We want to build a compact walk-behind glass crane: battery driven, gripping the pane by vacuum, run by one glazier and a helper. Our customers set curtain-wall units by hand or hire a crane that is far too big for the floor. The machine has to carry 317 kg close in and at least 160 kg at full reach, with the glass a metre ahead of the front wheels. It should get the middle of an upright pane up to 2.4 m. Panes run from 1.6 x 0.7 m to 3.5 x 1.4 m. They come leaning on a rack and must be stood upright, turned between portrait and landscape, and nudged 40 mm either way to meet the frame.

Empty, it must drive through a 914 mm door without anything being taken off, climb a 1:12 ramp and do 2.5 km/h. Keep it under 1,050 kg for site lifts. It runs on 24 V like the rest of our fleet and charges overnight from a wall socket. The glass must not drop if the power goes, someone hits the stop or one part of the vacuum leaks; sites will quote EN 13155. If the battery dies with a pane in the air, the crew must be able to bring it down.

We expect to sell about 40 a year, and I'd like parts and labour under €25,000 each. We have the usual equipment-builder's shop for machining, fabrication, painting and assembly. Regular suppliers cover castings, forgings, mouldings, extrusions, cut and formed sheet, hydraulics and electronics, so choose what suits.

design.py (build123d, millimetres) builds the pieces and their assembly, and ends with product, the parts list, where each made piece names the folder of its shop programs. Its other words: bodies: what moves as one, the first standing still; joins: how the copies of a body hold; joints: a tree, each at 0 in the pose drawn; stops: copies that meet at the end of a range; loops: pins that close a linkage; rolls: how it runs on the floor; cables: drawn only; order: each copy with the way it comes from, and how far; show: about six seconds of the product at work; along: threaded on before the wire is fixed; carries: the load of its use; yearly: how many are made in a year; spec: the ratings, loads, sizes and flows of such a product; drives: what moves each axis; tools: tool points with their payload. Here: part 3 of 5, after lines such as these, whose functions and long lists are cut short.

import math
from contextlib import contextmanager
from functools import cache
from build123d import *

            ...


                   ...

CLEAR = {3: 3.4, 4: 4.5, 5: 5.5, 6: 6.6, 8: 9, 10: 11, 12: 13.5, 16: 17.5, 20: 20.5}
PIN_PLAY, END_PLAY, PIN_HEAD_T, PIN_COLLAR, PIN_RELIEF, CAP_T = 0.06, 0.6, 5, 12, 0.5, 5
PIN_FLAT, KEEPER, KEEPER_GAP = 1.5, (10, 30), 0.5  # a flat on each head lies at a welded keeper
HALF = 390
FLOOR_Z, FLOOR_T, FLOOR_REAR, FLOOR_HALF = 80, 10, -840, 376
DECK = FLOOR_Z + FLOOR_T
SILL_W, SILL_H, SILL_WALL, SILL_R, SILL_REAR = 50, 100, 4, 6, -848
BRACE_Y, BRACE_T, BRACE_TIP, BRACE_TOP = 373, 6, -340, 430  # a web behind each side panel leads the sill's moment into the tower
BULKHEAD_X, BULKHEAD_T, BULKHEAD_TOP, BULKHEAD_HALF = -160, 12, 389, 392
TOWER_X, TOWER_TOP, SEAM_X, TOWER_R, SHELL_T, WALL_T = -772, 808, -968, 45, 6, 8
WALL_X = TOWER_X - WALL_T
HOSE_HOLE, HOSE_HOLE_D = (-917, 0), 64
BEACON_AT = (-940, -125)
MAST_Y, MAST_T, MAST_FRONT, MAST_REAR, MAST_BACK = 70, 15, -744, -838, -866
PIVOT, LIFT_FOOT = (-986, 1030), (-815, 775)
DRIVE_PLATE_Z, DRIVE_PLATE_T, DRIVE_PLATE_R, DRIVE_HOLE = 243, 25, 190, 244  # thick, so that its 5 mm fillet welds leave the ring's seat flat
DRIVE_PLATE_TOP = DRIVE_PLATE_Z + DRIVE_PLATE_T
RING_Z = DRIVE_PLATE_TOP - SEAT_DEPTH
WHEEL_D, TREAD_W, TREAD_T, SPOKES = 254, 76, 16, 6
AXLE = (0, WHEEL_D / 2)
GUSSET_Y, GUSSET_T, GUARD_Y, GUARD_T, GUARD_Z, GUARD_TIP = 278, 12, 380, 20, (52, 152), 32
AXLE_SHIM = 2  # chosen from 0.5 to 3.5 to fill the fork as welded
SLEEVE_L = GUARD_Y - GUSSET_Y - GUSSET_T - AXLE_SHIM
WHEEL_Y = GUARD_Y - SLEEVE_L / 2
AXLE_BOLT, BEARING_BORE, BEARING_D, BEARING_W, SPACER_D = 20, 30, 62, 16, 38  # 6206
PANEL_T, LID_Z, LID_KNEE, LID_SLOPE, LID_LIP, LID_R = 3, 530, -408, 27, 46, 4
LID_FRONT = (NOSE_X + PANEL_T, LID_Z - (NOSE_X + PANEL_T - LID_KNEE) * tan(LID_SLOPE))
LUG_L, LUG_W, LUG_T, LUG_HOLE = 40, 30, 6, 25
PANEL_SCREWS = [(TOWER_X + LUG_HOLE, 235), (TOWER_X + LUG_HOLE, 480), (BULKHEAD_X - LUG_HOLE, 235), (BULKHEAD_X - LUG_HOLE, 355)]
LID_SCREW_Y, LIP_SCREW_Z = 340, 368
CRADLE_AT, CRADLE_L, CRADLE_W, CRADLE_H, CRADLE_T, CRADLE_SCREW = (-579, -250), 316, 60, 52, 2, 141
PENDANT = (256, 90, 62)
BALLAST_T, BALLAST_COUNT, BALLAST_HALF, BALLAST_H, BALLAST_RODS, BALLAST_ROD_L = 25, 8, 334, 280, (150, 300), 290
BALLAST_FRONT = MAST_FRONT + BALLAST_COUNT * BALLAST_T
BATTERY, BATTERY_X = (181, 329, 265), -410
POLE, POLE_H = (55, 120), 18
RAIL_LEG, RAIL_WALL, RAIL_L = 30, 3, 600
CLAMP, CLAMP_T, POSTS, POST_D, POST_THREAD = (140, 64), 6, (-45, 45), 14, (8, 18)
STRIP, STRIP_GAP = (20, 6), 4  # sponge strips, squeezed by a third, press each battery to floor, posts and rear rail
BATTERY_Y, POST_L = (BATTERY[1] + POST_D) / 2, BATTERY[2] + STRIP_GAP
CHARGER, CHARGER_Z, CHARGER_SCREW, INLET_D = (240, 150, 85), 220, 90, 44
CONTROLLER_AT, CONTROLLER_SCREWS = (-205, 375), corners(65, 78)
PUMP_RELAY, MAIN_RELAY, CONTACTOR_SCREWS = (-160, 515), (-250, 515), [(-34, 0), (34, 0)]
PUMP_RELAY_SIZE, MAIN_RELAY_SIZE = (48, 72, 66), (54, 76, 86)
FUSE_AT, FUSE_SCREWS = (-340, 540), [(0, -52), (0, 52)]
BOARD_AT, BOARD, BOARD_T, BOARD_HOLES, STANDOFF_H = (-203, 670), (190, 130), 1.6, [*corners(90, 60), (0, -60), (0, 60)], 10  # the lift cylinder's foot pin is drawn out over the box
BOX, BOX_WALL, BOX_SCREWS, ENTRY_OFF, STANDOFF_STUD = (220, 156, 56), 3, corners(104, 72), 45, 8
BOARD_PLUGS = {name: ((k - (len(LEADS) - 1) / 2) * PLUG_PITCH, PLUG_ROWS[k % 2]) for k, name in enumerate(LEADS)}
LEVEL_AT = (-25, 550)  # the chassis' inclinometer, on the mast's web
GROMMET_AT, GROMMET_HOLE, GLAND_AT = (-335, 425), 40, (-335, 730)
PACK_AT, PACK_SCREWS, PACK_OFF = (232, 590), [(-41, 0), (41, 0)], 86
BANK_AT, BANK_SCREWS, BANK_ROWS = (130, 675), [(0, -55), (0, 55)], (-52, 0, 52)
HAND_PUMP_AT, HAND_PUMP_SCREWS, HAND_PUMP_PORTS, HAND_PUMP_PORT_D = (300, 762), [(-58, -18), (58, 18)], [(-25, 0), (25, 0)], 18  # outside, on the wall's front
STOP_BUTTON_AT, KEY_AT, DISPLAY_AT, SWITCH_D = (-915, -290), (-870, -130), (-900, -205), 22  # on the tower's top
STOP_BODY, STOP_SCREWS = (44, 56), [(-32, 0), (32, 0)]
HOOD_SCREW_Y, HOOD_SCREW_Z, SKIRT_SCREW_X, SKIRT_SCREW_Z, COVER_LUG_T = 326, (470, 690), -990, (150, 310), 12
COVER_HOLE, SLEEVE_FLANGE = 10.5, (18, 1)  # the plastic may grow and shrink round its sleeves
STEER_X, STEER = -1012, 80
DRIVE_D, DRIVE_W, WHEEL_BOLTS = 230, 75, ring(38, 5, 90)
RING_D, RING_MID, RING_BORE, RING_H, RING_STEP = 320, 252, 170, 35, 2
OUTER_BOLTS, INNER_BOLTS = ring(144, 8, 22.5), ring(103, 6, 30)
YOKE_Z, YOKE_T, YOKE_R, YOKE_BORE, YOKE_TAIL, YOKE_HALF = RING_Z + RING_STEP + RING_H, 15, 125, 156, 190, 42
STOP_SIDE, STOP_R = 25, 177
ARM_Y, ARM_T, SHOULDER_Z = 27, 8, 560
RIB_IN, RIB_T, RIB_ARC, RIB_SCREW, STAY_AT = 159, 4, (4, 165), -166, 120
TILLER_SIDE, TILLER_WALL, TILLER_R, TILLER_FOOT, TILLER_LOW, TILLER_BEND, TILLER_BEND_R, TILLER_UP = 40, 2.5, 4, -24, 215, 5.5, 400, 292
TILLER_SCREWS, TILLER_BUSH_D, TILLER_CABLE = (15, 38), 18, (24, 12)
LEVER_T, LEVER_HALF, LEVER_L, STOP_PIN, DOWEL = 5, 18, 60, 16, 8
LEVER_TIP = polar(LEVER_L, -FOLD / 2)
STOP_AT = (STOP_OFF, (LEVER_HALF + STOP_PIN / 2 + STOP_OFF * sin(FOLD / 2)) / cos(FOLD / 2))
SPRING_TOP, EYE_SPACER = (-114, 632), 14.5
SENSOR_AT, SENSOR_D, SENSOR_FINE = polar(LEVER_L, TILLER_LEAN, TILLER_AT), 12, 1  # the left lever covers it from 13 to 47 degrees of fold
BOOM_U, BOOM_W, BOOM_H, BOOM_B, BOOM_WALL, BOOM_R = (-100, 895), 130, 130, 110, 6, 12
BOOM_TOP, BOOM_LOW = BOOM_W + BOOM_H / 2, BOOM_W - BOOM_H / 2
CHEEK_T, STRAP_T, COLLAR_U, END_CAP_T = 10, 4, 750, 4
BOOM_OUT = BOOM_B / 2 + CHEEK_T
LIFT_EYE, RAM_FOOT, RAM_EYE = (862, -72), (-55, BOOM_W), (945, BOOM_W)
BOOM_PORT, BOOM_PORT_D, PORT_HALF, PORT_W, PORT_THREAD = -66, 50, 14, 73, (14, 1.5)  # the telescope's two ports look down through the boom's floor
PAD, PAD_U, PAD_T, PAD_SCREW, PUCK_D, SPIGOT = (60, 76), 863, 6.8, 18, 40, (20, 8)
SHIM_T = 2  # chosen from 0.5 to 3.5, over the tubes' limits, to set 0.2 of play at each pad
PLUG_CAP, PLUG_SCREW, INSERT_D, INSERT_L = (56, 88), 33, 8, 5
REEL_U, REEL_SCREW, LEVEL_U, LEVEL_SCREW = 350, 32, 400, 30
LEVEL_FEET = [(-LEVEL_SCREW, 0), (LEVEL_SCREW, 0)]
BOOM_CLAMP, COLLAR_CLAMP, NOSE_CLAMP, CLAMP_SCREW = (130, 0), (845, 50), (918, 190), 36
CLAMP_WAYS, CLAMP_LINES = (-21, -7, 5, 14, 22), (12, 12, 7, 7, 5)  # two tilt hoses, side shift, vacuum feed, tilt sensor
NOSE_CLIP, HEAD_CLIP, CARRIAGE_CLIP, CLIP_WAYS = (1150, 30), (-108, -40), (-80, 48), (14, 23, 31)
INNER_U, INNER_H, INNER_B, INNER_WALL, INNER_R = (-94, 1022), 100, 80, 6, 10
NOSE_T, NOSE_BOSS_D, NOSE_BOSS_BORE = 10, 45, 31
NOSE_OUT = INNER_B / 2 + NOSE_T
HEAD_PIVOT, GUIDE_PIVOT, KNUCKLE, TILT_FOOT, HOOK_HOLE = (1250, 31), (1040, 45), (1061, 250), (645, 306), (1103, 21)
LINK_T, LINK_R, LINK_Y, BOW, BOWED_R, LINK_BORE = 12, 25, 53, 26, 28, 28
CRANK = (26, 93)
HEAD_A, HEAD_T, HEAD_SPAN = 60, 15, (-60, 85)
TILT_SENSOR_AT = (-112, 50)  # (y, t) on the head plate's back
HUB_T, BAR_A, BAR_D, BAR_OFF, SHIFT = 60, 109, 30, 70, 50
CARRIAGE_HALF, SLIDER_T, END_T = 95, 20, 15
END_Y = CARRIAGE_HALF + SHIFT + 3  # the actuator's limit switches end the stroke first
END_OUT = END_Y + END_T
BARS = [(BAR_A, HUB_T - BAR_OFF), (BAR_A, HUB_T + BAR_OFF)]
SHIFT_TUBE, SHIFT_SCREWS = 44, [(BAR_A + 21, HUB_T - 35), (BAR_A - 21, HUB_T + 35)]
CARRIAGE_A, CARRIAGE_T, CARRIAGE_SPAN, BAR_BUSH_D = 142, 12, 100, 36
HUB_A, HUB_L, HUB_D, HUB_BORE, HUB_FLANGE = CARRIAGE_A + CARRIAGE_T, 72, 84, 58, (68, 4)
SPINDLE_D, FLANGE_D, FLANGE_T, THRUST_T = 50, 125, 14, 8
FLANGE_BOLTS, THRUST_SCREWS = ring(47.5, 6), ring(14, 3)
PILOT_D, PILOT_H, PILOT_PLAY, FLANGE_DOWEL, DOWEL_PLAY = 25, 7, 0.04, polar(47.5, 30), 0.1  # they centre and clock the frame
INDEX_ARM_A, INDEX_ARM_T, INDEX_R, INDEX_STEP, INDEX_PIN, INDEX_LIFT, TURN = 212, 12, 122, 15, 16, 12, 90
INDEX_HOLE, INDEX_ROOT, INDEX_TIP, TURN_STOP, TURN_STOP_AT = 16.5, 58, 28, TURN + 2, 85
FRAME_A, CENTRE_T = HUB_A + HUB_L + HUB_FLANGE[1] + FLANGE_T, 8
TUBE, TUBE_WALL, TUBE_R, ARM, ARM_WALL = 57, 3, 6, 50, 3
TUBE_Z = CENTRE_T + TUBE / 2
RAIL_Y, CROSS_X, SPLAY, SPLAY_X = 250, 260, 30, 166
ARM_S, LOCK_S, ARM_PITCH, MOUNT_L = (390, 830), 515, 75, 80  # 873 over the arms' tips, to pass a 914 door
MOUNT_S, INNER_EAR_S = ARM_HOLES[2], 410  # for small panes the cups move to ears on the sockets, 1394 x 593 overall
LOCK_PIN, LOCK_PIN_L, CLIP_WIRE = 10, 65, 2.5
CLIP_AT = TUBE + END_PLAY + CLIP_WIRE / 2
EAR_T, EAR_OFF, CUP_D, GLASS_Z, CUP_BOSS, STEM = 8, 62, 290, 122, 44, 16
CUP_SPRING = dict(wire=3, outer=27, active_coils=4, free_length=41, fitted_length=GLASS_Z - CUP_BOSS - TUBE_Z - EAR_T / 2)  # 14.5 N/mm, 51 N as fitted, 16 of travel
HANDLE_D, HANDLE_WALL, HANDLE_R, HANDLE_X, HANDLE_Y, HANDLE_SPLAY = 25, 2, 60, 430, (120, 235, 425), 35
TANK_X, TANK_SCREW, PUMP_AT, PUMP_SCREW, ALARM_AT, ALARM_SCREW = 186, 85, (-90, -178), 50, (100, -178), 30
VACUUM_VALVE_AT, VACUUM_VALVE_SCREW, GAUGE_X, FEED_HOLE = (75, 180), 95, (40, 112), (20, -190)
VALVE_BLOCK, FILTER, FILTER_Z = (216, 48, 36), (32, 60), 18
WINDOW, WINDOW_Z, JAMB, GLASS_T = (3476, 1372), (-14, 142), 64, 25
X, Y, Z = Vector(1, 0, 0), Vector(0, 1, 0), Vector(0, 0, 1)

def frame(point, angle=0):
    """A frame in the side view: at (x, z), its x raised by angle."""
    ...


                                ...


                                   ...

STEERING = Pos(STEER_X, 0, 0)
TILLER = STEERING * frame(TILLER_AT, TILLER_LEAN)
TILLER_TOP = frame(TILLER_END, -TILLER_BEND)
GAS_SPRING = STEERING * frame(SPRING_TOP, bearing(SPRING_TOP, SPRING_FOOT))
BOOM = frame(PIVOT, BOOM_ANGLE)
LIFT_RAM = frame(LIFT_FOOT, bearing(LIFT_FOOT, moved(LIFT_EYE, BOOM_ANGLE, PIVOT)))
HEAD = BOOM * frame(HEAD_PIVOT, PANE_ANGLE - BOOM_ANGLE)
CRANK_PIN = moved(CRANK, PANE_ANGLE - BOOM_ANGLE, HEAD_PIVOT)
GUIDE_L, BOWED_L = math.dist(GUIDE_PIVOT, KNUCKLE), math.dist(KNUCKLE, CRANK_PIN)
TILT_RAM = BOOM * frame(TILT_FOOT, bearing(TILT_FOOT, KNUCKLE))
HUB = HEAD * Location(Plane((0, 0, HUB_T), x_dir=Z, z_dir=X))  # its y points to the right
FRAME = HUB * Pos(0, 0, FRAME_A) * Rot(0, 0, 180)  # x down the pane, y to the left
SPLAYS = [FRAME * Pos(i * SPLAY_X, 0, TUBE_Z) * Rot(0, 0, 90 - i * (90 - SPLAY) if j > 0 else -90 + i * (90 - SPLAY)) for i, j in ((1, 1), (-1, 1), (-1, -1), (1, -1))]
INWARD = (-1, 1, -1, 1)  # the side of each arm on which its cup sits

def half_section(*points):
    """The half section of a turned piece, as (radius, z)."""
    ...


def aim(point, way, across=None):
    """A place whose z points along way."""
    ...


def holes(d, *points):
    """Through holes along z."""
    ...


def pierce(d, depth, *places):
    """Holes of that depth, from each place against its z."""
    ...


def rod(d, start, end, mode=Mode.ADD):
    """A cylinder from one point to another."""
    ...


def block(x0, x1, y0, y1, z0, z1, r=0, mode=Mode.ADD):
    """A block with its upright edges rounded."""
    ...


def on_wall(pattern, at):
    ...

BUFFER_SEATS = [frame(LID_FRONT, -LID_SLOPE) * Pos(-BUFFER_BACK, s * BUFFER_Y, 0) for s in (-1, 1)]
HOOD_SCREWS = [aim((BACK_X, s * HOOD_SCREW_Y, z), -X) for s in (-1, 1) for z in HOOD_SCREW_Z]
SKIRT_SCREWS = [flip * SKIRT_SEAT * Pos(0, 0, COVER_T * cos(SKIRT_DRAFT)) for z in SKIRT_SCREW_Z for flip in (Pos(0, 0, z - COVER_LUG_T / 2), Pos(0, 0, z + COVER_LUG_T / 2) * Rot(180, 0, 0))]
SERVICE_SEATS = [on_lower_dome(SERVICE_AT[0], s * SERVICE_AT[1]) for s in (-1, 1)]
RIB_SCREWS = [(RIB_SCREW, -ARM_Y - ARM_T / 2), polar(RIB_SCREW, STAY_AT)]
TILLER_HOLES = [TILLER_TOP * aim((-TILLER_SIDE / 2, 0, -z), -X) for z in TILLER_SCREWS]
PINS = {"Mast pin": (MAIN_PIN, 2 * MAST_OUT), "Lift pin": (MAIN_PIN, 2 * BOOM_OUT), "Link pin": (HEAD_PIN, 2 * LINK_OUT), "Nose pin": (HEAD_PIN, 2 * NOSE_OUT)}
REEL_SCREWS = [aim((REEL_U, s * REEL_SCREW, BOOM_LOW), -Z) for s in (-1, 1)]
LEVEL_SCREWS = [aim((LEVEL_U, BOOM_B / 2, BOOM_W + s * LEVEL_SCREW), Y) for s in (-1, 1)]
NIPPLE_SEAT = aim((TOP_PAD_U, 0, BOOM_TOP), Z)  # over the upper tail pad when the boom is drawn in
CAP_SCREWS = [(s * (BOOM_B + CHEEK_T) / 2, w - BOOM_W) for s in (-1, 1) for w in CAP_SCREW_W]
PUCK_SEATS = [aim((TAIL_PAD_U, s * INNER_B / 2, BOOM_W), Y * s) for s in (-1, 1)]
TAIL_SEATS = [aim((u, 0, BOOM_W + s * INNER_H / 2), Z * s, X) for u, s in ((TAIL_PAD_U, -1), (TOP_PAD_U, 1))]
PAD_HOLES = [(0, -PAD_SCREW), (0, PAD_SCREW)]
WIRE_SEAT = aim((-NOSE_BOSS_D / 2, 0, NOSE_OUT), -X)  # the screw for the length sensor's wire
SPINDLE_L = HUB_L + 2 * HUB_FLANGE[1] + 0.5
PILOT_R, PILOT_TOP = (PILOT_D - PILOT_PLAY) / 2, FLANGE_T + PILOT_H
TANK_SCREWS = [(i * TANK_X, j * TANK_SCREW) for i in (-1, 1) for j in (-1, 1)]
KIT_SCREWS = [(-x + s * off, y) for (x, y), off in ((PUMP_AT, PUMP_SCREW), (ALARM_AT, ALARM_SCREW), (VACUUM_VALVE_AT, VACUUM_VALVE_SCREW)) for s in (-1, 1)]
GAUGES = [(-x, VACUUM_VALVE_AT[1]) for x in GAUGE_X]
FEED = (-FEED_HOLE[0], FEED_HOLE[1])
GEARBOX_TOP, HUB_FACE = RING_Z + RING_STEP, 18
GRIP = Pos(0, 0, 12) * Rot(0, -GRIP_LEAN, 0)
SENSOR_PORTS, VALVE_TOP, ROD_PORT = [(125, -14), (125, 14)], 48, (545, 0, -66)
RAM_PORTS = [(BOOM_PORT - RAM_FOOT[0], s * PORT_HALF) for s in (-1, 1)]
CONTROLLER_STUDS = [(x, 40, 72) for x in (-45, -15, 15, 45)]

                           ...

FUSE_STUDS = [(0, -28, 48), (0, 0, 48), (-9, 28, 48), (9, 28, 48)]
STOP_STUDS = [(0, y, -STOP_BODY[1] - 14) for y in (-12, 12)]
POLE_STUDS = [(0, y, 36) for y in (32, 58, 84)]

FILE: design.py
@cache
def make_inclinometer():
    with BuildPart() as p:
        block(-18, 18, -38, 38, 0, 3, 5)
        block(-18, 18, -20, 20, 3, 24, 4)
        holes(CLEAR[5], (0, -LEVEL_SCREW), (0, LEVEL_SCREW))
    return p.part


WAY_Z, HOSE_D = 22, 12


@cache
def make_hose_clamp():
    with BuildPart() as p:
        block(-44, 44, -13, 13, 0, 3, 3)
        block(-30, 30, -13, 13, 3, WAY_Z + 10, 2)
        for x, d in zip(CLAMP_WAYS, CLAMP_LINES):
            rod(d + 0.5, (x, -14, WAY_Z), (x, 14, WAY_Z), Mode.SUBTRACT)
        holes(CLEAR[5], (-CLAMP_SCREW, 0), (CLAMP_SCREW, 0))
    return p.part


@cache
def make_cable_clip():
    with BuildPart() as p:
        block(-8, 8, -7, 7, 0, 3)
        block(8, 36, -7, 7, 0, WAY_Z + 7)
        for x, d in zip(CLIP_WAYS, CLAMP_LINES[2:]):
            rod(d + 0.5, (x, -8, WAY_Z), (x, 8, WAY_Z), Mode.SUBTRACT)
        holes(CLEAR[5], (0, 0))
    return p.part




def tapped_feet(*points):
    pierce(6, 14, *(aim((x, y, 0), -Z) for x, y in points))


@cache
def make_vacuum_tank():
    with BuildPart() as p:
        rod(70, (0, -125, 45), (0, 125, 45))
        fillet(p.edges().filter_by(GeomType.CIRCLE), 18)
        for s in (-1, 1):
            block(-18, 18, s * TANK_SCREW - 10, s * TANK_SCREW + 10, 0, 22, 2)
        tapped_feet((0, -TANK_SCREW), (0, TANK_SCREW))
    return p.part


@cache
def make_vacuum_pump():
    with BuildPart() as p:
        block(-62, 62, -28, 28, 0, 16, 4)
        rod(60, (-30, 0, 44), (60, 0, 44))
        block(-68, -22, -32, 32, 14, 88, 6)
        tapped_feet((-PUMP_SCREW, 0), (PUMP_SCREW, 0))
    return p.part


@cache
def make_vacuum_alarm():
    with BuildPart() as p:
        block(-45, 45, -34, 34, 0, 52, 6)
        rod(30, (-18, 0, 52), (-18, 0, 66))
        tapped_feet((-ALARM_SCREW, 0), (ALARM_SCREW, 0))
    return p.part


GAUGE_PORTS = [(VACUUM_VALVE_AT[0] - x, 0) for x in GAUGE_X]
FILTER_SEATS = [aim((x, -VALVE_BLOCK[1] / 2, FILTER_Z), -Y, X) for x, _ in GAUGE_PORTS]
FILTER_BARBS = (-7, 7)


@cache
def make_vacuum_valves():
    (l, w, h) = VALVE_BLOCK
    with BuildPart() as p:
        block(-l / 2, l / 2, -w / 2, w / 2, 0, h, 3)
        for x in (-35, 35):
            rod(30, (x, 0, h), (x, 0, 78))
        tapped_feet((-VACUUM_VALVE_SCREW, 0), (VACUUM_VALVE_SCREW, 0))
        pierce(14, 14, *(aim((x, y, 0), -Z) for x, y in GAUGE_PORTS), *FILTER_SEATS)
    return p.part


@cache
def make_vacuum_filter():
    """Screwed into the valve block, with a barb for each cup of its circuit."""
    d, length = FILTER
    with BuildPart() as p:
        revolve(half_section((0, -11), (7, -11), (7, 0), (d / 2 - 2, 0), (d / 2, 2), (d / 2, length - 12), (d / 2 - 2, length - 10), (0, length - 10)), Axis.Z)
        for x in FILTER_BARBS:
            rod(8, (x, 0, length - 10), (x, 0, length))
    return p.part


@cache
def make_vacuum_gauge():
    with BuildPart() as p:
        revolve(half_section((0, -CENTRE_T - 11), (7, -CENTRE_T - 11), (7, 0), (27, 0), (27, 22), (24, 24), (23, 21), (0, 21)), Axis.Z)
    return p.part


CUP_PORT, CUP_BACK = 70, -32


@cache
def make_cup_pad():
    """The sealing face lies at z = 0."""
    r = CUP_D / 2
    with BuildPart() as p:
        revolve(half_section((0, 0), (r, 0), (r, -3), (r - 12, -12), (r - 14, -24), (r - 22, -24), (r - 22, -16), (0, -16)), Axis.Z)
    return p.part


STEM_END = TUBE_Z - EAR_T / 2 - GLASS_Z - 23


@cache
def make_cup_plate():
    r = CUP_D / 2 - 22
    with BuildPart() as p:
        revolve(half_section((0, -16), (r, -16), (r, -24), (40, CUP_BACK), (22, CUP_BACK), (20, -CUP_BOSS), (STEM / 2, -CUP_BOSS), (STEM / 2, STEM_END), (0, STEM_END)), Axis.Z)
        rod(14, (-CUP_PORT, 0, -24), (-CUP_PORT, 0, -CUP_BOSS))
    return p.part


@cache
def make_window_frame():
    (l, w), (back, front) = WINDOW, WINDOW_Z
    with BuildPart() as p:
        block(-l / 2, l / 2, -w / 2, w / 2, back, front)
        block(JAMB - l / 2, l / 2 - JAMB, JAMB - w / 2, w / 2 - JAMB, back, front, mode=Mode.SUBTRACT)
        for s in (-1, 1):  # stack joints at head and sill
            for z in (front - 60, front - 8):
                block(s * l / 2 - 18, s * l / 2 + 18, -w / 2, w / 2, z, z + 8)
    return p.part


@cache
def make_window_glass():
    (l, w) = WINDOW
    with BuildPart() as p:
        block(JAMB - l / 2, l / 2 - JAMB, JAMB - w / 2, w / 2 - JAMB, GLASS_Z, GLASS_Z + GLASS_T)
    return p.part


# ---------------------------------------------------------------- where each copy goes, in the order of assembly

AT, BODIES, JOINS, STEPS = {}, {"chassis": []}, [], [[]]


def put(name, body, places, way=None, travel=150, join=None, to=(), path=None):
    """Copies of a piece on a body, one a step. Each comes from way (its own +z if left out) and is joined to the copies in to."""
    copies = []
    for k, place in enumerate(places if isinstance(places, list) else [places]):
        AT.setdefault(name, []).append(place)
        copies.append(f"{name}-{len(AT[name])}")
        BODIES.setdefault(body, []).append(copies[-1])
        JOINS.extend([copies[-1], other, join] for other in (to[k] if to and isinstance(to[0], list) else to))
        move = {"path": path} if path else {"from": tuple(way[k] if isinstance(way, list) else way or heading(place, z=1)), "travel": travel}
        STEPS[-1].append({"put": copies[-1:], **move})
    return copies


def each(*lists): return [list(row) for row in zip(*lists)]


def with_it(name, body, place):
    """A further part of the bought unit that the last step put."""
    copies = put(name, body, place)
    STEPS[-1].pop()
    STEPS[-1][-1]["put"] += copies
    return copies


def screws(name, body, places, inside=None, clear=4):
    """inside: the move that brings a screw to its hole within the tower."""
    out = int(name.rpartition("x")[2]) + clear
    for at in places:
        put(name, body, at, travel=out, path=[tuple(heading(at, z=out)), inside] if inside else None)


@contextmanager
def aside(name, way=None, travel=300, path=None):
    """What is put inside this block is built aside, and then brought in as one."""
    STEPS.append([])
    yield
    steps = STEPS.pop()
    STEPS[-1] += [{"group": name, "steps": steps}, {"put": ["@" + name], **({"path": path} if path else {"from": tuple(way), "travel": travel})}]


HOME, FLIP, OUT, FROM_TAIL = Location(), Rot(180, 0, 0), [-Y, Y], (-500, 0, 0)


def upright(y, on=HOME): return on * Location(Plane.XZ.offset(-y))  # a plate of the side view; its thickness runs from y to the right
def pair(y, t, on=HOME): return [upright(-y, on), upright(y + t, on)]  # right and left, with their inner faces y from the middle
def across(x, on=HOME): return on * Location(Plane.YZ.offset(x))
def outward(point, y, on=HOME): return [on * aim((point[0], s * y, point[1]), Y * s, X) for s in (-1, 1)]
def wall(at, x=0, y=0, z=0): return aim((WALL_X, *at), -X, -Y) * Pos(x, y, z)
def over(place, points, z=0): return [place * Pos(x, y, z) for x, y in points]
def under(place, points, z=0): return [place * Pos(x, y, z) * Rot(180, 0, 0) for x, y in points]


GUIDE, BOWED = BOOM * frame(GUIDE_PIVOT, bearing(GUIDE_PIVOT, KNUCKLE)), BOOM * frame(KNUCKLE, bearing(KNUCKLE, CRANK_PIN))
PIVOTS = {  # the pin, and a frame whose x points to its keeper
    "lift foot": ("Mast pin", frame(LIFT_FOOT, -90)), "boom": ("Mast pin", frame(PIVOT, -45)), "lift eye": ("Lift pin", BOOM * frame(LIFT_EYE, 90)),
    "ram foot": ("Link pin", BOOM * frame(RAM_FOOT)), "ram eye": ("Nose pin", BOOM * frame(RAM_EYE)), "tilt foot": ("Nose pin", BOOM * frame(TILT_FOOT)),
    "head": ("Link pin", HEAD), "crank": ("Link pin", HEAD * frame(CRANK)), "guide": ("Link pin", GUIDE), "knuckle": ("Link pin", GUIDE * frame((GUIDE_L, 0), 180)),
}

def keepers(body, plate, *pivots):
    for name, at in (PIVOTS[key] for key in pivots):
        d, grip = PINS[name]
        put("Mast keeper" if body == "chassis" else "Pin keeper", body, outward((d / 2 + PIN_FLAT + KEEPER_GAP, 0), grip / 2, at)[0], travel=30, join="weld", to=[plate])


def pin(pivot, body, inside=None):
    """A headed pin from the right, with its cap and screw on the left."""
    name, at = PIVOTS[pivot]
    grip = PINS[name][1]
    put(name, body, outward((0, 0), grip / 2, at)[0], travel=grip + 20, path=[(0, -grip - 10, 0), inside] if inside else None)
    end = outward((0, 0), grip / 2 + END_PLAY, at)[1]
    put("Pin cap", body, end, travel=30, path=[(0, 30, 0), inside] if inside else None)
    screws("Button screw M10x20", body, [end * Pos(0, 0, CAP_T)], inside)


def clip(body, place):
    put("Cable clip", body, place, travel=40)
    screws("Screw M5x8", body, [place * Pos(0, 0, 3)])


def cylinder_unit(name, place, bodies, way, travel):
    put(name + " barrel", bodies[0], place, way, travel)
    with_it(name + " rod", bodies[1], place)


# Chassis: MIG welded in a jig
floor = put("Floor plate", "chassis", Pos(0, 0, FLOOR_Z))
sills = put("Sill", "chassis", [Pos(SILL_REAR, s * (HALF - SILL_W / 2), DECK + SILL_H / 2) for s in (-1, 1)], join="weld", to=floor)
with aside("mast", Z, 200):  # welded and bored before it goes into the chassis
    cheeks = put("Mast cheek", "chassis", pair(MAST_Y, MAST_T), Z, 200, "weld", floor)
    web = put("Mast web", "chassis", across(WALL_X), X, 200, "weld", floor + cheeks)
    put("Mast back", "chassis", across(MAST_BACK), -X, 250, "weld", cheeks)
keepers("chassis", cheeks[0], "lift foot", "boom")
walls = put("Electrics wall", "chassis", across(WALL_X), X, 200, "weld", [*floor, cheeks[0], sills[0]]) + put("Hydraulics wall", "chassis", across(WALL_X), X, 200, "weld", [*floor, cheeks[1], sills[1]])
bulkhead = put("Bulkhead", "chassis", across(BULKHEAD_X), X, 100, "weld", floor + sills)
drive_plate = put("Drive plate", "chassis", Pos(0, 0, DRIVE_PLATE_Z), -X, 300, "weld", walls + cheeks)
put("Toe guard", "chassis", STEERING, -X, 250, "weld", drive_plate)
shell = put("Tower shell", "chassis", Rot(0, 0, 90), -X, 500, "weld", walls + sills + drive_plate + cheeks)
put("Steering stop", "chassis", [STEERING * Rot(0, 0, s * STEER) * Pos(-STOP_R, -s * (YOKE_HALF + STOP_SIDE / 2), DRIVE_PLATE_TOP) for s in (-1, 1)], travel=80, join="weld", to=drive_plate)
put("Wheel gusset", "chassis", pair(GUSSET_Y, GUSSET_T), X, 100, "weld", bulkhead)
put("Wheel guard", "chassis", pair(GUARD_Y, GUARD_T), X, 100, "weld", bulkhead)
RAILS_X = (BATTERY_X - BATTERY[0] / 2, BATTERY_X + BATTERY[0] / 2 + STRIP_GAP)
battery_rails = put("Battery rail", "chassis", [aim((x, s * RAIL_L / 2, DECK), Y * -s, X * s) for s, x in zip((-1, 1), RAILS_X)], Z, 350, "weld", floor)
put("Battery post", "chassis", [Pos(BATTERY_X + x, 0, DECK) for x in POSTS], travel=350, join="weld", to=floor)
for s, tower_front in zip((-1, 1), walls):
    for x, z in PANEL_SCREWS:
        way = X if x < LID_KNEE else -X
        put("Panel lug", "chassis", aim((x, s * (HALF - PANEL_T - LUG_T), z), Y * s, way) * Pos(-LUG_HOLE, 0, 0), way, 60, "weld", [tower_front] if way.X > 0 else bulkhead)
    put("Panel lug", "chassis", Pos(TOWER_X, s * LID_SCREW_Y, LID_Z - PANEL_T - LUG_T), X, 60, "weld", [tower_front])
put("Sill brace", "chassis", pair(BRACE_Y, BRACE_T), [Y, -Y], 100, "weld", each(sills, walls))
for name, heights in (("Hood lug", HOOD_SCREW_Z), ("Skirt lug", SKIRT_SCREW_Z)):
    put(name, "chassis", [place for z in heights for place in (Pos(0, 0, z - COVER_LUG_T / 2), Pos(0, 0, z + COVER_LUG_T / 2) * Rot(180, 0, 0))], -X, 150, "weld", shell)

# Front wheels
for s, body in ((-1, "right wheel"), (1, "left wheel")):
    hub = aim((AXLE[0], s * WHEEL_Y, AXLE[1]), Y * s, X)
    faces = [hub * Pos(0, 0, TREAD_W / 2), hub * Rot(180, 0, 0) * Pos(0, 0, TREAD_W / 2)]
    with aside(body, X, 300):
        wheel = put("Front wheel", body, hub)
        with_it("Front tyre", body, hub)
        inners = []
        for face in faces:
            put("Bearing outer", body, face * Pos(0, 0, -BEARING_W), travel=40, join="press", to=wheel)
            inners += with_it("Bearing inner", "chassis", face * Pos(0, 0, -BEARING_W))
        put("Axle sleeve", "chassis", hub * Pos(0, 0, -SLEEVE_L / 2), join="press", to=inners)
        put("Axle spacer", "chassis", faces, travel=30)
    put("Axle shim", "chassis", hub * Pos(0, 0, -SLEEVE_L / 2 - AXLE_SHIM), X, 150)
    screws("Hex bolt M20x120", "chassis", [aim((AXLE[0], s * GUSSET_Y, AXLE[1]), Y * -s)])

# The ballast's rods
put("Ballast rod", "chassis", [aim((BALLAST_FRONT + 27 - BALLAST_ROD_L, 0, z), -X) for z in BALLAST_RODS], path=[(45, 0, 0), (0, 0, 1000)])
put("Lock nut M16", "chassis", [aim((WALL_X, 0, z), -X) for z in BALLAST_RODS], path=[(STEER_X - WALL_X, 0, 0), (0, 0, 1000)])

# Hydraulics and electrics in the tower
with aside("lift cylinder", Z, 200):
    cylinder_unit("Lift", LIFT_RAM, ("lift cylinder", "lift rod"), Z, 100)
    put("Pressure sensor", "lift cylinder", over(LIFT_RAM, SENSOR_PORTS, VALVE_TOP), travel=20)
pin("lift foot", "chassis", FROM_TAIL)
put("Power pack", "chassis", wall(PACK_AT), travel=350)
screws("Screw M10x25", "chassis", under(wall(PACK_AT), PACK_SCREWS, -WALL_T))
put("Valve bank", "chassis", wall(BANK_AT), travel=300)
screws("Screw M8x25", "chassis", under(wall(BANK_AT), BANK_SCREWS, -WALL_T))
HAND_PUMP = aim((TOWER_X, *HAND_PUMP_AT), X, Y)
put("Hand pump", "chassis", HAND_PUMP, travel=60)
screws("Screw M8x20", "chassis", over(HAND_PUMP, HAND_PUMP_SCREWS, 8))
put("Traction controller", "chassis", wall(CONTROLLER_AT), path=[(-20, 0, 0), (0, 0, 40), FROM_TAIL])
screws("Screw M6x12", "chassis", over(wall(CONTROLLER_AT), CONTROLLER_SCREWS, 6))
put("Contactor", "chassis", wall(PUMP_RELAY), travel=300)
put("Main contactor", "chassis", wall(MAIN_RELAY), travel=300)
put("Fuse block", "chassis", wall(FUSE_AT), travel=300)
screws("Screw M5x10", "chassis", [*(q for at in (PUMP_RELAY, MAIN_RELAY) for q in over(wall(at), CONTACTOR_SCREWS, 3)), *over(wall(FUSE_AT), FUSE_SCREWS, 3)])
put("Level sensor", "chassis", wall(LEVEL_AT) * Rot(0, 0, 90), travel=300)
screws("Screw M5x10", "chassis", over(wall(LEVEL_AT), LEVEL_FEET, 3))
put("Board box", "chassis", wall(BOARD_AT), travel=300)
put("Standoff", "chassis", over(wall(BOARD_AT), BOARD_HOLES, BOX_WALL), travel=70)
BOARD_OFF = BOX_WALL + STANDOFF_H
put("Control board", "chassis", wall(BOARD_AT, z=BOARD_OFF), travel=300)
screws("Screw M3x6", "chassis", over(wall(BOARD_AT), BOARD_HOLES, BOARD_OFF + BOARD_T))
put("Box lid", "chassis", wall(BOARD_AT, z=BOX[2]), travel=300)
screws("Screw M4x12", "chassis", over(wall(BOARD_AT), BOX_SCREWS, BOX[2] + BOX_WALL))
put("Wall grommet", "chassis", wall(GROMMET_AT), travel=20, join="snap", to=walls[:1])
put("Hose grommet", "chassis", Pos(*HOSE_HOLE, TOWER_TOP), travel=20, join="snap", to=shell)
put("Cable gland", "chassis", aim((TOWER_X, *GLAND_AT), X), travel=20)
STOP_BUTTON = Pos(*STOP_BUTTON_AT, TOWER_TOP)
put("Stop button", "chassis", STOP_BUTTON, travel=90)
screws("Screw M5x10", "chassis", over(STOP_BUTTON, STOP_SCREWS, 3))
for name, at in (("Key switch", KEY_AT), ("Load display", DISPLAY_AT), ("Beacon", BEACON_AT)):
    put(name, "chassis", Pos(*at, TOWER_TOP), travel=60)
    put("Switch nut", "chassis", under(HOME, [at], TOWER_TOP - SHELL_T), path=[(0, 0, -42), FROM_TAIL])

# Slewing ring, drive unit, yoke and tiller
put("Slewing outer ring", "chassis", STEERING * Pos(0, 0, RING_Z), path=[(0, 0, 60), (-400, 0, 0)])
with_it("Slewing inner ring", "yoke", STEERING * Pos(0, 0, RING_Z))
screws("Screw M10x40", "chassis", over(STEERING, OUTER_BOLTS, RING_Z + RING_H - 10), FROM_TAIL, 30)
DRIVE_AXLE = STEERING * aim((0, 0, DRIVE_D / 2), Y, X)
with aside("yoke", path=[(0, 0, 3), (-450, 0, 0)]):
    yoke = put("Yoke plate", "yoke", STEERING * Pos(0, 0, YOKE_Z))
    arms = put("Yoke arm", "yoke", pair(ARM_Y, ARM_T, STEERING), Z, 100, "weld", yoke)
    put("Shroud stay", "yoke", [upright(ARM_T / 2, STEERING * Rot(0, 0, s * STAY_AT)) for s in (1, -1)], Z, 100, "weld", yoke)
    put("Tiller stop", "yoke", upright(0, TILLER * frame(STOP_AT)), Z, 150, "weld", arms)
    with aside("tiller", -X, 300):
        tube = put("Tiller tube", "tiller", TILLER)
        levers = put("Tiller lever", "tiller", pair(TILLER_SIDE / 2, LEVER_T, TILLER), OUT, 50, "weld", tube)
        put("Tiller bush", "tiller", outward((0, 0), TILLER_SIDE / 2 + LEVER_T, TILLER), travel=20, join="press", to=each(levers))
        put("Tiller grommet", "tiller", TILLER * aim((TILLER_SIDE / 2, 0, TILLER_CABLE[0]), X), travel=15, join="snap", to=tube)
        put("Tiller head", "tiller", TILLER * TILLER_TOP, travel=80)
        with_it("Belly button", "tiller", TILLER * TILLER_TOP * GRIP)
        screws("Button screw M6x16", "tiller", [TILLER * at for at in TILLER_HOLES])
    put("Dowel 16x70", "yoke", upright(ARM_Y + ARM_T, TILLER), travel=80, join="press", to=arms)
    put("Eye spacer", "tiller", outward(LEVER_TIP, 5.25, TILLER), Z, 250)
    cylinder_unit("Gas spring", GAS_SPRING, ("gas spring", "gas spring rod"), heading(GAS_SPRING, -1), 220)
    put("Dowel 8x50", "tiller", upright(TILLER_SIDE / 2 + LEVER_T, TILLER * frame(LEVER_TIP)), travel=70, join="press", to=levers)
    put("Eye spacer", "yoke", outward(SPRING_TOP, 11.75, STEERING), Z, 40)
    put("Dowel 8x70", "yoke", upright(ARM_Y + ARM_T, STEERING * frame(SPRING_TOP)), travel=80, join="press", to=arms)
    put("Tiller switch", "yoke", outward(SENSOR_AT, ARM_Y + ARM_T, STEERING)[1], travel=25)
    for s, name, rib in ((1, "Right shroud", Pos(0, 0, SHOULDER_Z)), (-1, "Left shroud", Pos(0, 0, SHOULDER_Z + RIB_T) * Rot(180, 0, 0))):  # in service, a half comes off rearward at full lock
        with aside(name.lower(), Y * -s, 250):
            half = put(name, "yoke", STEERING)
            put("Shroud rib", "yoke", STEERING * rib, Z, 60, "weld", half)
        screws("Screw M4x12", "yoke", over(STEERING, [(x, s * y) for x, y in RIB_SCREWS], SHOULDER_Z + RIB_T))
with aside("drive unit", -Z, 600):
    put("Drive gearbox", "yoke", STEERING)
    with_it("Drive motor", "yoke", STEERING)
    with_it("Drive brake", "yoke", STEERING)
    with_it("Drive hub", "drive wheel", DRIVE_AXLE)
    put("Drive wheel", "drive wheel", DRIVE_AXLE, -Y, 200)
    with_it("Drive tyre", "drive wheel", DRIVE_AXLE)
    screws("Hex bolt M10x25", "drive wheel", under(DRIVE_AXLE, WHEEL_BOLTS, HUB_FACE - 10))
screws("Screw M10x65", "yoke", over(STEERING, INNER_BOLTS, YOKE_Z + YOKE_T), FROM_TAIL, 280)

# Ballast, once the chassis stands on its three wheels
put("Ballast plate", "chassis", [across(MAST_FRONT + k * BALLAST_T) for k in range(BALLAST_COUNT)], path=[(65, 0, 70), (0, 0, 260), (800, 0, 0)])
for name, off in (("Ballast washer", 0), ("Lock nut M16", 3)):
    put(name, "chassis", [aim((BALLAST_FRONT + off, 0, z), X) for z in BALLAST_RODS], path=[(35, 0, 0), (0, 150, 0), (0, 0, 1100)])

# Tail covers
put("Skirt", "chassis", HOME, -X, 350)
put("Service plug", "chassis", SERVICE_SEATS, travel=15, join="snap", to=["Skirt-1"])
put("Cover sleeve", "chassis", SKIRT_SCREWS, travel=10)
screws("Button screw M6x16", "chassis", [at * Pos(0, 0, SLEEVE_FLANGE[1]) for at in SKIRT_SCREWS])
put("Hood", "chassis", HOME, path=[(-45, 0, 178), (0, -850, 0)])
put("Cover sleeve", "chassis", HOOD_SCREWS, travel=10)
screws("Button screw M6x16", "chassis", [at * Pos(0, 0, SLEEVE_FLANGE[1]) for at in HOOD_SCREWS])

# Boom
U, W = heading(BOOM, 1), heading(BOOM, z=1)
with aside("boom", Z, 400):
    outer = put("Outer boom", "boom", BOOM)
    lugs = put("Pivot lug", "boom", pair(BOOM_B / 2, CHEEK_T, BOOM), OUT, 50, "weld", outer)
    boss = put("Pivot boss", "boom", upright(BOOM_OUT, BOOM), join="weld", to=lugs)
    collar = put("Lift lug", "boom", pair(BOOM_B / 2, CHEEK_T, BOOM), OUT, 50, "weld", outer)
    keepers("boom", lugs[0], "ram foot")
    keepers("boom", collar[0], "lift eye")
    put("Collar strap", "boom", [BOOM * Pos(0, 0, BOOM_TOP), BOOM * Pos(0, 0, BOOM_LOW - STRAP_T)], [W, U], 200, "weld", outer + collar)
    put("Grease nipple", "boom", BOOM * NIPPLE_SEAT, travel=15)
    put("Boom bush", "boom", outward((0, 0), BOOM_OUT, BOOM), travel=50, join="press", to=boss)
    with aside("inner boom", U, 1050):
        inner = put("Inner boom", "inner boom", BOOM)
        noses = put("Nose plate", "inner boom", pair(INNER_B / 2, NOSE_T, BOOM), OUT, 50, "weld", inner)
        keepers("inner boom", noses[0], "ram eye", "tilt foot")
        for point in (GUIDE_PIVOT, HEAD_PIVOT):
            put("Nose boss", "inner boom", upright(NOSE_OUT, BOOM * frame(point)), join="weld", to=noses)
        for k, point in enumerate((GUIDE_PIVOT, HEAD_PIVOT), 1):
            put("Nose bush", "inner boom", outward(point, NOSE_OUT, BOOM), travel=40, join="press", to=[f"Nose boss-{k}"])
        screws("Screw M5x8", "inner boom", [AT["Nose boss"][0] * WIRE_SEAT])
        cylinder_unit("Telescope", BOOM * frame(RAM_FOOT), ("boom", "inner boom"), -U, 1050)
        pin("ram eye", "inner boom")
        put("Round shim", "inner boom", [BOOM * at for at in PUCK_SEATS], travel=20)
        put("Wear puck", "inner boom", [BOOM * at * Pos(0, 0, SHIM_T) for at in PUCK_SEATS], travel=20)
        for face in (BOOM * at for at in TAIL_SEATS):
            put("Pad shim", "inner boom", face, travel=20)
            pad = put("Wear pad", "inner boom", face * Pos(0, 0, SHIM_T + PAD_T / 2), travel=20)
            put("Pad pin", "inner boom", over(face, PAD_HOLES, -INNER_WALL), travel=25, join="press", to=inner + pad)
    pin("ram foot", "boom")
    put("Port adapter", "boom", under(BOOM * frame(RAM_FOOT), RAM_PORTS, PORT_W - BOOM_W), travel=30)
    BOOM_CAP = across(BOOM_U[0] - END_CAP_T, BOOM * Pos(0, 0, BOOM_W))
    put("Boom cap", "boom", BOOM_CAP, -U, 50)
    screws("Button screw M5x12", "boom", under(BOOM_CAP, CAP_SCREWS))
    for s in (1, -1):
        face = BOOM * aim((PAD_U, 0, BOOM_W + s * BOOM_H / 2), Z * s, X)
        with aside("upper pad" if s > 0 else "lower pad", U, 500 if s > 0 else 130):
            pad = put("Wear pad", "boom", face * Pos(0, 0, -BOOM_WALL - SHIM_T - PAD_T / 2) * FLIP)
            put("Pad insert", "boom", over(face, PAD_HOLES, -BOOM_WALL - SHIM_T), travel=15, join="press", to=pad)
            put("Pad shim", "boom", face * Pos(0, 0, -BOOM_WALL - SHIM_T), travel=15)
        screws("Button screw M5x16", "boom", over(face, PAD_HOLES, STRAP_T))
    for face in outward((PAD_U, BOOM_W), BOOM_OUT, BOOM):
        put("Wear plug", "boom", face * Pos(0, 0, -SHIM_T), travel=40)
        put("Round shim", "boom", face * Pos(0, 0, -SHIM_T), travel=20)
        put("Plug cap", "boom", face, travel=20)
        screws("Button screw M6x12", "boom", over(face, [(0, -PLUG_SCREW), (0, PLUG_SCREW)], STRAP_T))
    put("Wire reel", "boom", BOOM * aim((REEL_U, 0, BOOM_LOW), -Z, X))
    put("Inclinometer", "boom", outward((LEVEL_U, BOOM_W), BOOM_B / 2, BOOM)[1])
    screws("Screw M5x8", "boom", [BOOM * at * Pos(0, 0, 3) for at in REEL_SCREWS + LEVEL_SCREWS])
    for body, at in (("boom", BOOM * aim((BOOM_CLAMP[0], 0, BOOM_LOW), -Z, -Y)), ("boom", outward(COLLAR_CLAMP, BOOM_OUT, BOOM)[0]), ("inner boom", outward(NOSE_CLAMP, NOSE_OUT, BOOM)[0] * Rot(0, 0, 90))):
        put("Hose clamp", body, at, travel=50)
        screws("Screw M5x8", body, over(at, [(-CLAMP_SCREW, 0), (CLAMP_SCREW, 0)], 3))
    clip("inner boom", outward(NOSE_CLIP, NOSE_OUT, BOOM)[0] * Rot(0, 0, 90))
pin("boom", "chassis")
pin("lift eye", "boom")

# Head, side shift and hub
N, T = heading(HEAD, 1), heading(HEAD, z=1)
with aside("head", N, 300):
    with aside("head bracket", N):
        head = put("Head plate", "head", across(HEAD_A, HEAD))
        keepers("head", put("Head lug", "head", pair(LINK_Y, LINK_T, HEAD), -N, 100, "weld", head)[0], "head", "crank")
        put("Head end", "head", pair(END_Y, END_T, HEAD), N, 100, "weld", head)
        HEAD_BACK = across(HEAD_A, HEAD)
        clip("head", under(HEAD_BACK, [HEAD_CLIP])[0] * Rot(0, 0, 180))
        put("Tilt sensor", "head", under(HEAD_BACK, [TILT_SENSOR_AT])[0] * Rot(0, 0, 90), travel=40)
        screws("Screw M5x10", "head", under(HEAD_BACK, on_wall(LEVEL_FEET, TILT_SENSOR_AT), -3))
    with aside("carriage", N, 150):
        carriage = put("Carriage plate", "carriage", HUB * Pos(0, 0, CARRIAGE_A))
        sliders = [put(name, "carriage", at, -N, 100, "weld", carriage)[0] for name, at in zip(("Open slider", "Driven slider"), pair(CARRIAGE_HALF - SLIDER_T, SLIDER_T, HEAD))]
        hub = put("Hub", "carriage", HUB * Pos(0, 0, HUB_A), join="weld", to=carriage)
        index_arm = put("Index arm", "carriage", HUB * Pos(0, 0, INDEX_ARM_A), join="weld", to=hub)
        put("Index boss", "carriage", HUB * Pos(INDEX_R, 0, INDEX_ARM_A + INDEX_ARM_T), travel=40, join="weld", to=index_arm)
        clip("carriage", HUB * Pos(*CARRIAGE_CLIP, HUB_A) * Rot(0, 0, 90))
        for point in BARS:
            put("Bar bush", "carriage", outward(point, CARRIAGE_HALF, HEAD), travel=30, join="press", to=each(sliders))
        put("Hub bush", "carriage", [HUB * Pos(0, 0, HUB_A + HUB_L), HUB * Pos(0, 0, HUB_A) * Rot(180, 0, 0)], travel=120, join="press", to=hub)
        put("Index plunger", "carriage", HUB * Pos(INDEX_R, 0, INDEX_ARM_A), -N, 120)
        with_it("Index pin", "index pin", HUB * Pos(INDEX_R, 0, INDEX_ARM_A))
        SPINDLE = FRAME * Pos(0, 0, -FLANGE_T)
        with aside("spindle", N, 150):
            spindle = put("Spindle", "frame", SPINDLE)
            put("Dowel 8x20", "frame", SPINDLE * Pos(*FLANGE_DOWEL, PILOT_TOP - 20), travel=30, join="press", to=spindle)
        thrust = SPINDLE * Pos(0, 0, -SPINDLE_L - THRUST_T) * Rot(180, 0, 0)
        put("Thrust cap", "frame", thrust, travel=100)
        screws("Sunk screw M8x25", "frame", over(thrust, THRUST_SCREWS))
    put("Shift bar", "head", [upright(0, HEAD * frame(point)) for point in BARS], travel=350)
    bar_ends = [at for point in BARS for at in outward(point, END_OUT, HEAD)]
    put("Pin cap", "head", bar_ends, travel=30)
    screws("Button screw M10x20", "head", [at * Pos(0, 0, CAP_T) for at in bar_ends])
    put("Shift actuator", "head", upright(0, HEAD), travel=300)
    with_it("Shift rod", "carriage", upright(0, HEAD))
    screws("Screw M8x20", "head", over(upright(0, HEAD), SHIFT_SCREWS, END_OUT + 8))
    put("Lock nut M12", "carriage", outward((BAR_A, HUB_T), CARRIAGE_HALF, HEAD)[1], travel=25)
pin("head", "head")

# Tilt linkage
cylinder_unit("Tilt", TILT_RAM, ("tilt cylinder", "tilt rod"), W, 200)
pin("tilt foot", "inner boom")
with aside("bowed link", T, 200):
    bows = put("Bowed link", "bowed link", pair(INNER_B / 2, LINK_T, BOWED), OUT, 50)
    put("Link tie", "bowed link", upright(0, BOWED * frame((BOWED_L / 2, BOW))), W, 100, "weld", bows)
    for point in ((0, 0), (BOWED_L, 0)):
        put("Link bush", "bowed link", outward(point, INNER_B / 2 + LINK_T, BOWED), travel=30, join="press", to=each(bows))
pin("crank", "head")
right, left = pair(LINK_Y, LINK_T, GUIDE)
with aside("right guide link", -Y, 50):
    keepers("guide link", put("Guide link", "guide link", right)[0], "guide", "knuckle")
put("Guide link", "guide link", left, Y, 50)
pin("guide", "guide link")
pin("knuckle", "guide link")

# Vacuum frame
with aside("vacuum frame", N, 200):
    centre = put("Centre plate", "frame", FRAME)
    crosses = put("Cross tube", "frame", [FRAME * Pos(s * CROSS_X, 0, TUBE_Z) * Rot(0, 0, 90) for s in (1, -1)], N, join="weld", to=centre)
    rails = put("Frame rail", "frame", [FRAME * Rot(0, 0, a) * Pos(0, RAIL_Y, TUBE_Z) for a in (0, 180)], N, join="weld", to=centre + crosses)
    sockets = put("Arm socket", "frame", [at * FLIP if s > 0 else at for at, s in zip(SPLAYS, INWARD)], N, join="weld", to=[[crosses[i], rails[j]] for i, j in ((0, 0), (1, 0), (1, 1), (0, 1))])
    put("Socket ear", "frame", [at * Pos(INNER_EAR_S, 0, 0) * (FLIP if s < 0 else HOME) for at, s in zip(SPLAYS, INWARD)], N, 80, "weld", each(sockets))
    put("Frame handle", "frame", FRAME * Pos(0, 0, CENTRE_T - HANDLE_D / 2), -N, 100, "weld", [rails[0], *sockets[:2]])
    flank = TURN_STOP + math.degrees(math.acos((INDEX_ROOT - INDEX_TIP) / INDEX_R))
    put("Turn stop", "frame", [FRAME * Rot(0, 0, 180 + s * flank) * Pos(INDEX_ROOT, -s * TURN_STOP_AT, 0) for s in (1, -1)], -N, 60, "weld", centre)
    put("Vacuum tank", "frame", over(FRAME, [(-TANK_X, 0), (TANK_X, 0)], CENTRE_T))
    VACUUM_KIT = {name: FRAME * Pos(-x, y, CENTRE_T) for name, (x, y) in (("Vacuum pump", PUMP_AT), ("Vacuum alarm", ALARM_AT), ("Vacuum valves", VACUUM_VALVE_AT))}
    for name, at in VACUUM_KIT.items():
        put(name, "frame", at)
    screws("Button screw M6x20", "frame", under(FRAME, TANK_SCREWS + KIT_SCREWS))
    put("Vacuum filter", "frame", [VACUUM_KIT["Vacuum valves"] * at for at in FILTER_SEATS], travel=20)
    put("Vacuum gauge", "frame", under(FRAME, GAUGES), travel=40)
    put("Frame socket", "frame", under(FRAME, [FEED]), travel=60)
    put("Switch nut", "frame", over(FRAME, [FEED], CENTRE_T), travel=45)
screws("Screw M12x20", "frame", over(FRAME, FLANGE_BOLTS, CENTRE_T))
CUPS = [at * Pos(MOUNT_S, s * EAR_OFF, GLASS_Z - TUBE_Z) for at, s in zip(SPLAYS, INWARD)]
for k, (at, s, cup) in enumerate(zip(SPLAYS, INWARD, CUPS), 1):
    put("Extension arm", "frame", at, heading(at, 1), 200)
    with aside(f"cup mount {k}", heading(at, 1), 250):
        sleeve_copy = put("Cup sleeve", "frame", at * Pos(MOUNT_S, 0, 0))
        put("Cup ear", "frame", at * Pos(MOUNT_S, 0, 0) * (FLIP if s < 0 else HOME), heading(at, 0, s), 50, "weld", sleeve_copy)
    heads = under(at, [(LOCK_S, 0), (MOUNT_S, 0)], -TUBE / 2)
    locks = put("Lock pin", "frame", heads, travel=LOCK_PIN_L + 5)
    put("Lock clip", "frame", [head * Pos(0, 0, -CLIP_AT) for head in heads], heading(at, 1), 25, "clamp", each(locks))
    put("Cup spring", "frame", cup * Pos(0, 0, -CUP_BOSS - CUP_SPRING["fitted_length"]), travel=60)
    put("Cup plate", "frame", cup)
    with_it("Cup pad", "frame", cup)
    put("Lock nut M16", "frame", cup * Pos(0, 0, TUBE_Z - EAR_T / 2 - GLASS_Z) * FLIP, travel=25)

# Batteries, charger and covers
CHARGER_AT = aim((BULKHEAD_X, 0, CHARGER_Z), -X, -Y)
put("Charger", "chassis", CHARGER_AT, path=[(-30, 0, 0), (0, 0, 350)])
screws("Screw M8x25", "chassis", under(CHARGER_AT, [(-CHARGER_SCREW, 0), (CHARGER_SCREW, 0)], -BULKHEAD_T))

BATTERIES = [Pos(BATTERY_X, s * BATTERY_Y, DECK) for s in (-1, 1)]
put("Battery strip", "chassis", [aim((RAILS_X[1], s * BATTERY_Y, DECK + RAIL_LEG / 2), -X, Y) for s in (-1, 1)], travel=20, join="glue", to=battery_rails[1:])
put("Battery strip", "chassis", [aim((BATTERY_X, s * (HALF - SILL_W), DECK + SILL_H / 2), Y * -s, X) for s in (-1, 1)], travel=20, join="glue", to=each(sills))
batteries = put("Battery", "chassis", BATTERIES, travel=330)
HOLD_DOWN, PLUS_POLE = Pos(BATTERY_X, 0, DECK + POST_L), BATTERIES[0] * Pos(POLE[0], -POLE[1], BATTERY[2])
with aside("hold-down", Z, 60):
    clamp = put("Battery clamp", "chassis", HOLD_DOWN)
    put("Battery strip", "chassis", under(HOLD_DOWN, [(0, s * (CLAMP[1] - STRIP[0]) / 2) for s in (-1, 1)]), travel=20, join="glue", to=clamp)
screws("Screw M8x20", "chassis", over(HOLD_DOWN, [(x, 0) for x in POSTS], CLAMP_T))
put("Pole fuse", "chassis", PLUS_POLE, travel=40, join="clamp", to=batteries[:1])
put("Side panel", "chassis", pair(HALF - PANEL_T, PANEL_T), OUT, 50)
screws("Button screw M6x10", "chassis", [at for point in PANEL_SCREWS for at in outward(point, HALF)])
CRADLE, CRADLE_HOLES = Pos(*CRADLE_AT, LID_Z), [(-CRADLE_SCREW, 0), (CRADLE_SCREW, 0)]
with aside("lid", path=[(0, 0, 12), (500, 0, 0)]):
    lid = put("Deck lid", "chassis", HOME)
    put("Lid buffer", "chassis", BUFFER_SEATS, travel=15, join="snap", to=lid)
    cradle = put("Pendant cradle", "chassis", CRADLE, travel=80)
    screws("Button screw M5x12", "chassis", over(CRADLE, CRADLE_HOLES, CRADLE_T))
    put("Lock nut M5", "chassis", under(CRADLE, CRADLE_HOLES, -PANEL_T), travel=15)
screws("Button screw M6x10", "chassis", [at for s in (-1, 1) for at in (Pos(TOWER_X + LUG_HOLE, s * LID_SCREW_Y, LID_Z), aim((LID_FRONT[0], s * LID_SCREW_Y, LIP_SCREW_Z), X))])
put("Pendant", "chassis", CRADLE * Pos(0, 0, CRADLE_T), travel=100, join="rests", to=cradle)
with_it("Pendant guard", "chassis", CRADLE * Pos(0, 0, CRADLE_T))
with_it("Pendant stop", "chassis", CRADLE * aim((-52, PENDANT[1] / 2, CRADLE_T + 30), Y))

# The load: the cups hold it by vacuum
put("Window frame", "frame", FRAME, travel=300)
with_it("Window glass", "frame", FRAME)



CABLES = []
PLUS, MINUS = "red rubber", "black rubber"


def lay(d, *nodes, finish=MINUS):
    """A cable along corners (body, point), each rounded as widely as its neighbours allow, up to four diameters, or to its own radius if it has a third entry."""
    at = [node[1] for node in nodes]
    ways = [(b - a).normalized() for a, b in zip(at, at[1:])]
    half = [0, *(tan(a.get_angle(b) / 2) for a, b in zip(ways, ways[1:])), 0]
    fits = [(b - a).length / max(m + n, 0.001) for a, b, m, n in zip(at, at[1:], half, half[1:])]
    through = [(nodes[0][0], at[0], ways[0])]
    for k in range(1, len(at) - 1):
        back = half[k] * min(fits[k - 1], fits[k], nodes[k][2] if len(nodes[k]) > 2 else 4 * d)
        through += [(nodes[k][0], at[k] - ways[k - 1] * back, ways[k - 1]), (nodes[k][0], at[k] + ways[k] * back, ways[k])]
    through.append((nodes[-1][0], at[-1], ways[-1]))
    kept = [p for p, q in zip(through, through[1:]) if (p[1] - q[1]).length > 1] + through[-1:]
    CABLES.append({"d": d, "finish": finish, "through": [[body, [round(v, 1) for v in point], [round(v, 3) for v in way]] for body, point, way in kept]})


def on(body, place=HOME):
    """Makes corners that move with a body, in the coordinates of a place."""
    return lambda x, y, z, *radius: (body, spot(place, x, y, z), *radius)


def tower(y, z, off, *radius):
    """A point in the tower, off its front wall."""
    return "chassis", Vector(WALL_X - off, y, z), *radius


def terminal(at, point, dy=0, dz=0):
    """Where a lug lies on a stud of a wall unit."""
    return tower(at[0] - point[0] + dy, at[1] + point[1] + dz, point[2] - 6)


def from_board(name, off=None):
    """From a plug on the board down through the box's entry; with off, on out from the wall."""
    x, y = BOARD_PLUGS[name]
    side, z = BOARD_AT[0] - x, BOARD_AT[1] + y
    return [tower(side, z, BOARD_OFF + BOARD_T + 8), tower(side, z, ENTRY_OFF), *([tower(side, UNDER_BOX, ENTRY_OFF), tower(side, UNDER_BOX, off)] if off else [])]


def beside(name, z, off):
    """A point in line with a plug's cable."""
    return tower(BOARD_AT[0] - BOARD_PLUGS[name][0], z, off)


def hose(*nodes):
    """1/4 inch compact hose, SAE 100R17, 210 bar: no bend is tighter than its least radius."""
    lay(HOSE_D, *(node if len(node) > 2 else (*node, HOSE_R) for node in nodes))


UNDER_BOX, HOSE_R, PIPE_D, HAND_PIPE_D = BOARD_AT[1] - 100, 50, 10, 8
fixed, steered, folding, axis = on("chassis"), on("yoke", STEERING), on("tiller", TILLER), on("chassis", STEERING)
boom, nose, ram, tilting, on_head, on_frame = on("boom", BOOM), on("inner boom", BOOM), on("lift cylinder", LIFT_RAM), on("tilt cylinder", TILT_RAM), on("head", HEAD), on("frame", FRAME)

# Batteries and charger
POLE_X, POLE_Z, (GROMMET_Y, GROMMET_Z) = BATTERY_X + POLE[0], DECK + BATTERY[2] + POLE_H, GROMMET_AT
END_POLE, MID_POLE = BATTERY_Y + POLE[1], BATTERY_Y - POLE[1]
MOTOR_A, MOTOR_B, B_PLUS, B_MINUS = CONTROLLER_STUDS
VACUUM_IN, FUSE_IN, FUSE_OUT, VACUUM_OUT = FUSE_STUDS
(PUMP_OUT, PUMP_IN), (MAIN_OUT, MAIN_IN) = contactor_studs(PUMP_RELAY_SIZE), contactor_studs(MAIN_RELAY_SIZE)
lay(10, *(fixed(POLE_X, y, z) for y, z in ((-MID_POLE, POLE_Z), (-MID_POLE, GROMMET_Z), (MID_POLE, GROMMET_Z), (MID_POLE, POLE_Z))))
MAIN_STUD, CHARGE_STUD, VACUUM_STUD = (spot(PLUS_POLE, *stud) for stud in POLE_STUDS)
STOP_IN, STOP_OUT = (spot(STOP_BUTTON, *stud) for stud in STOP_STUDS)
STOP_OFF_WALL = WALL_X - STOP_IN.X
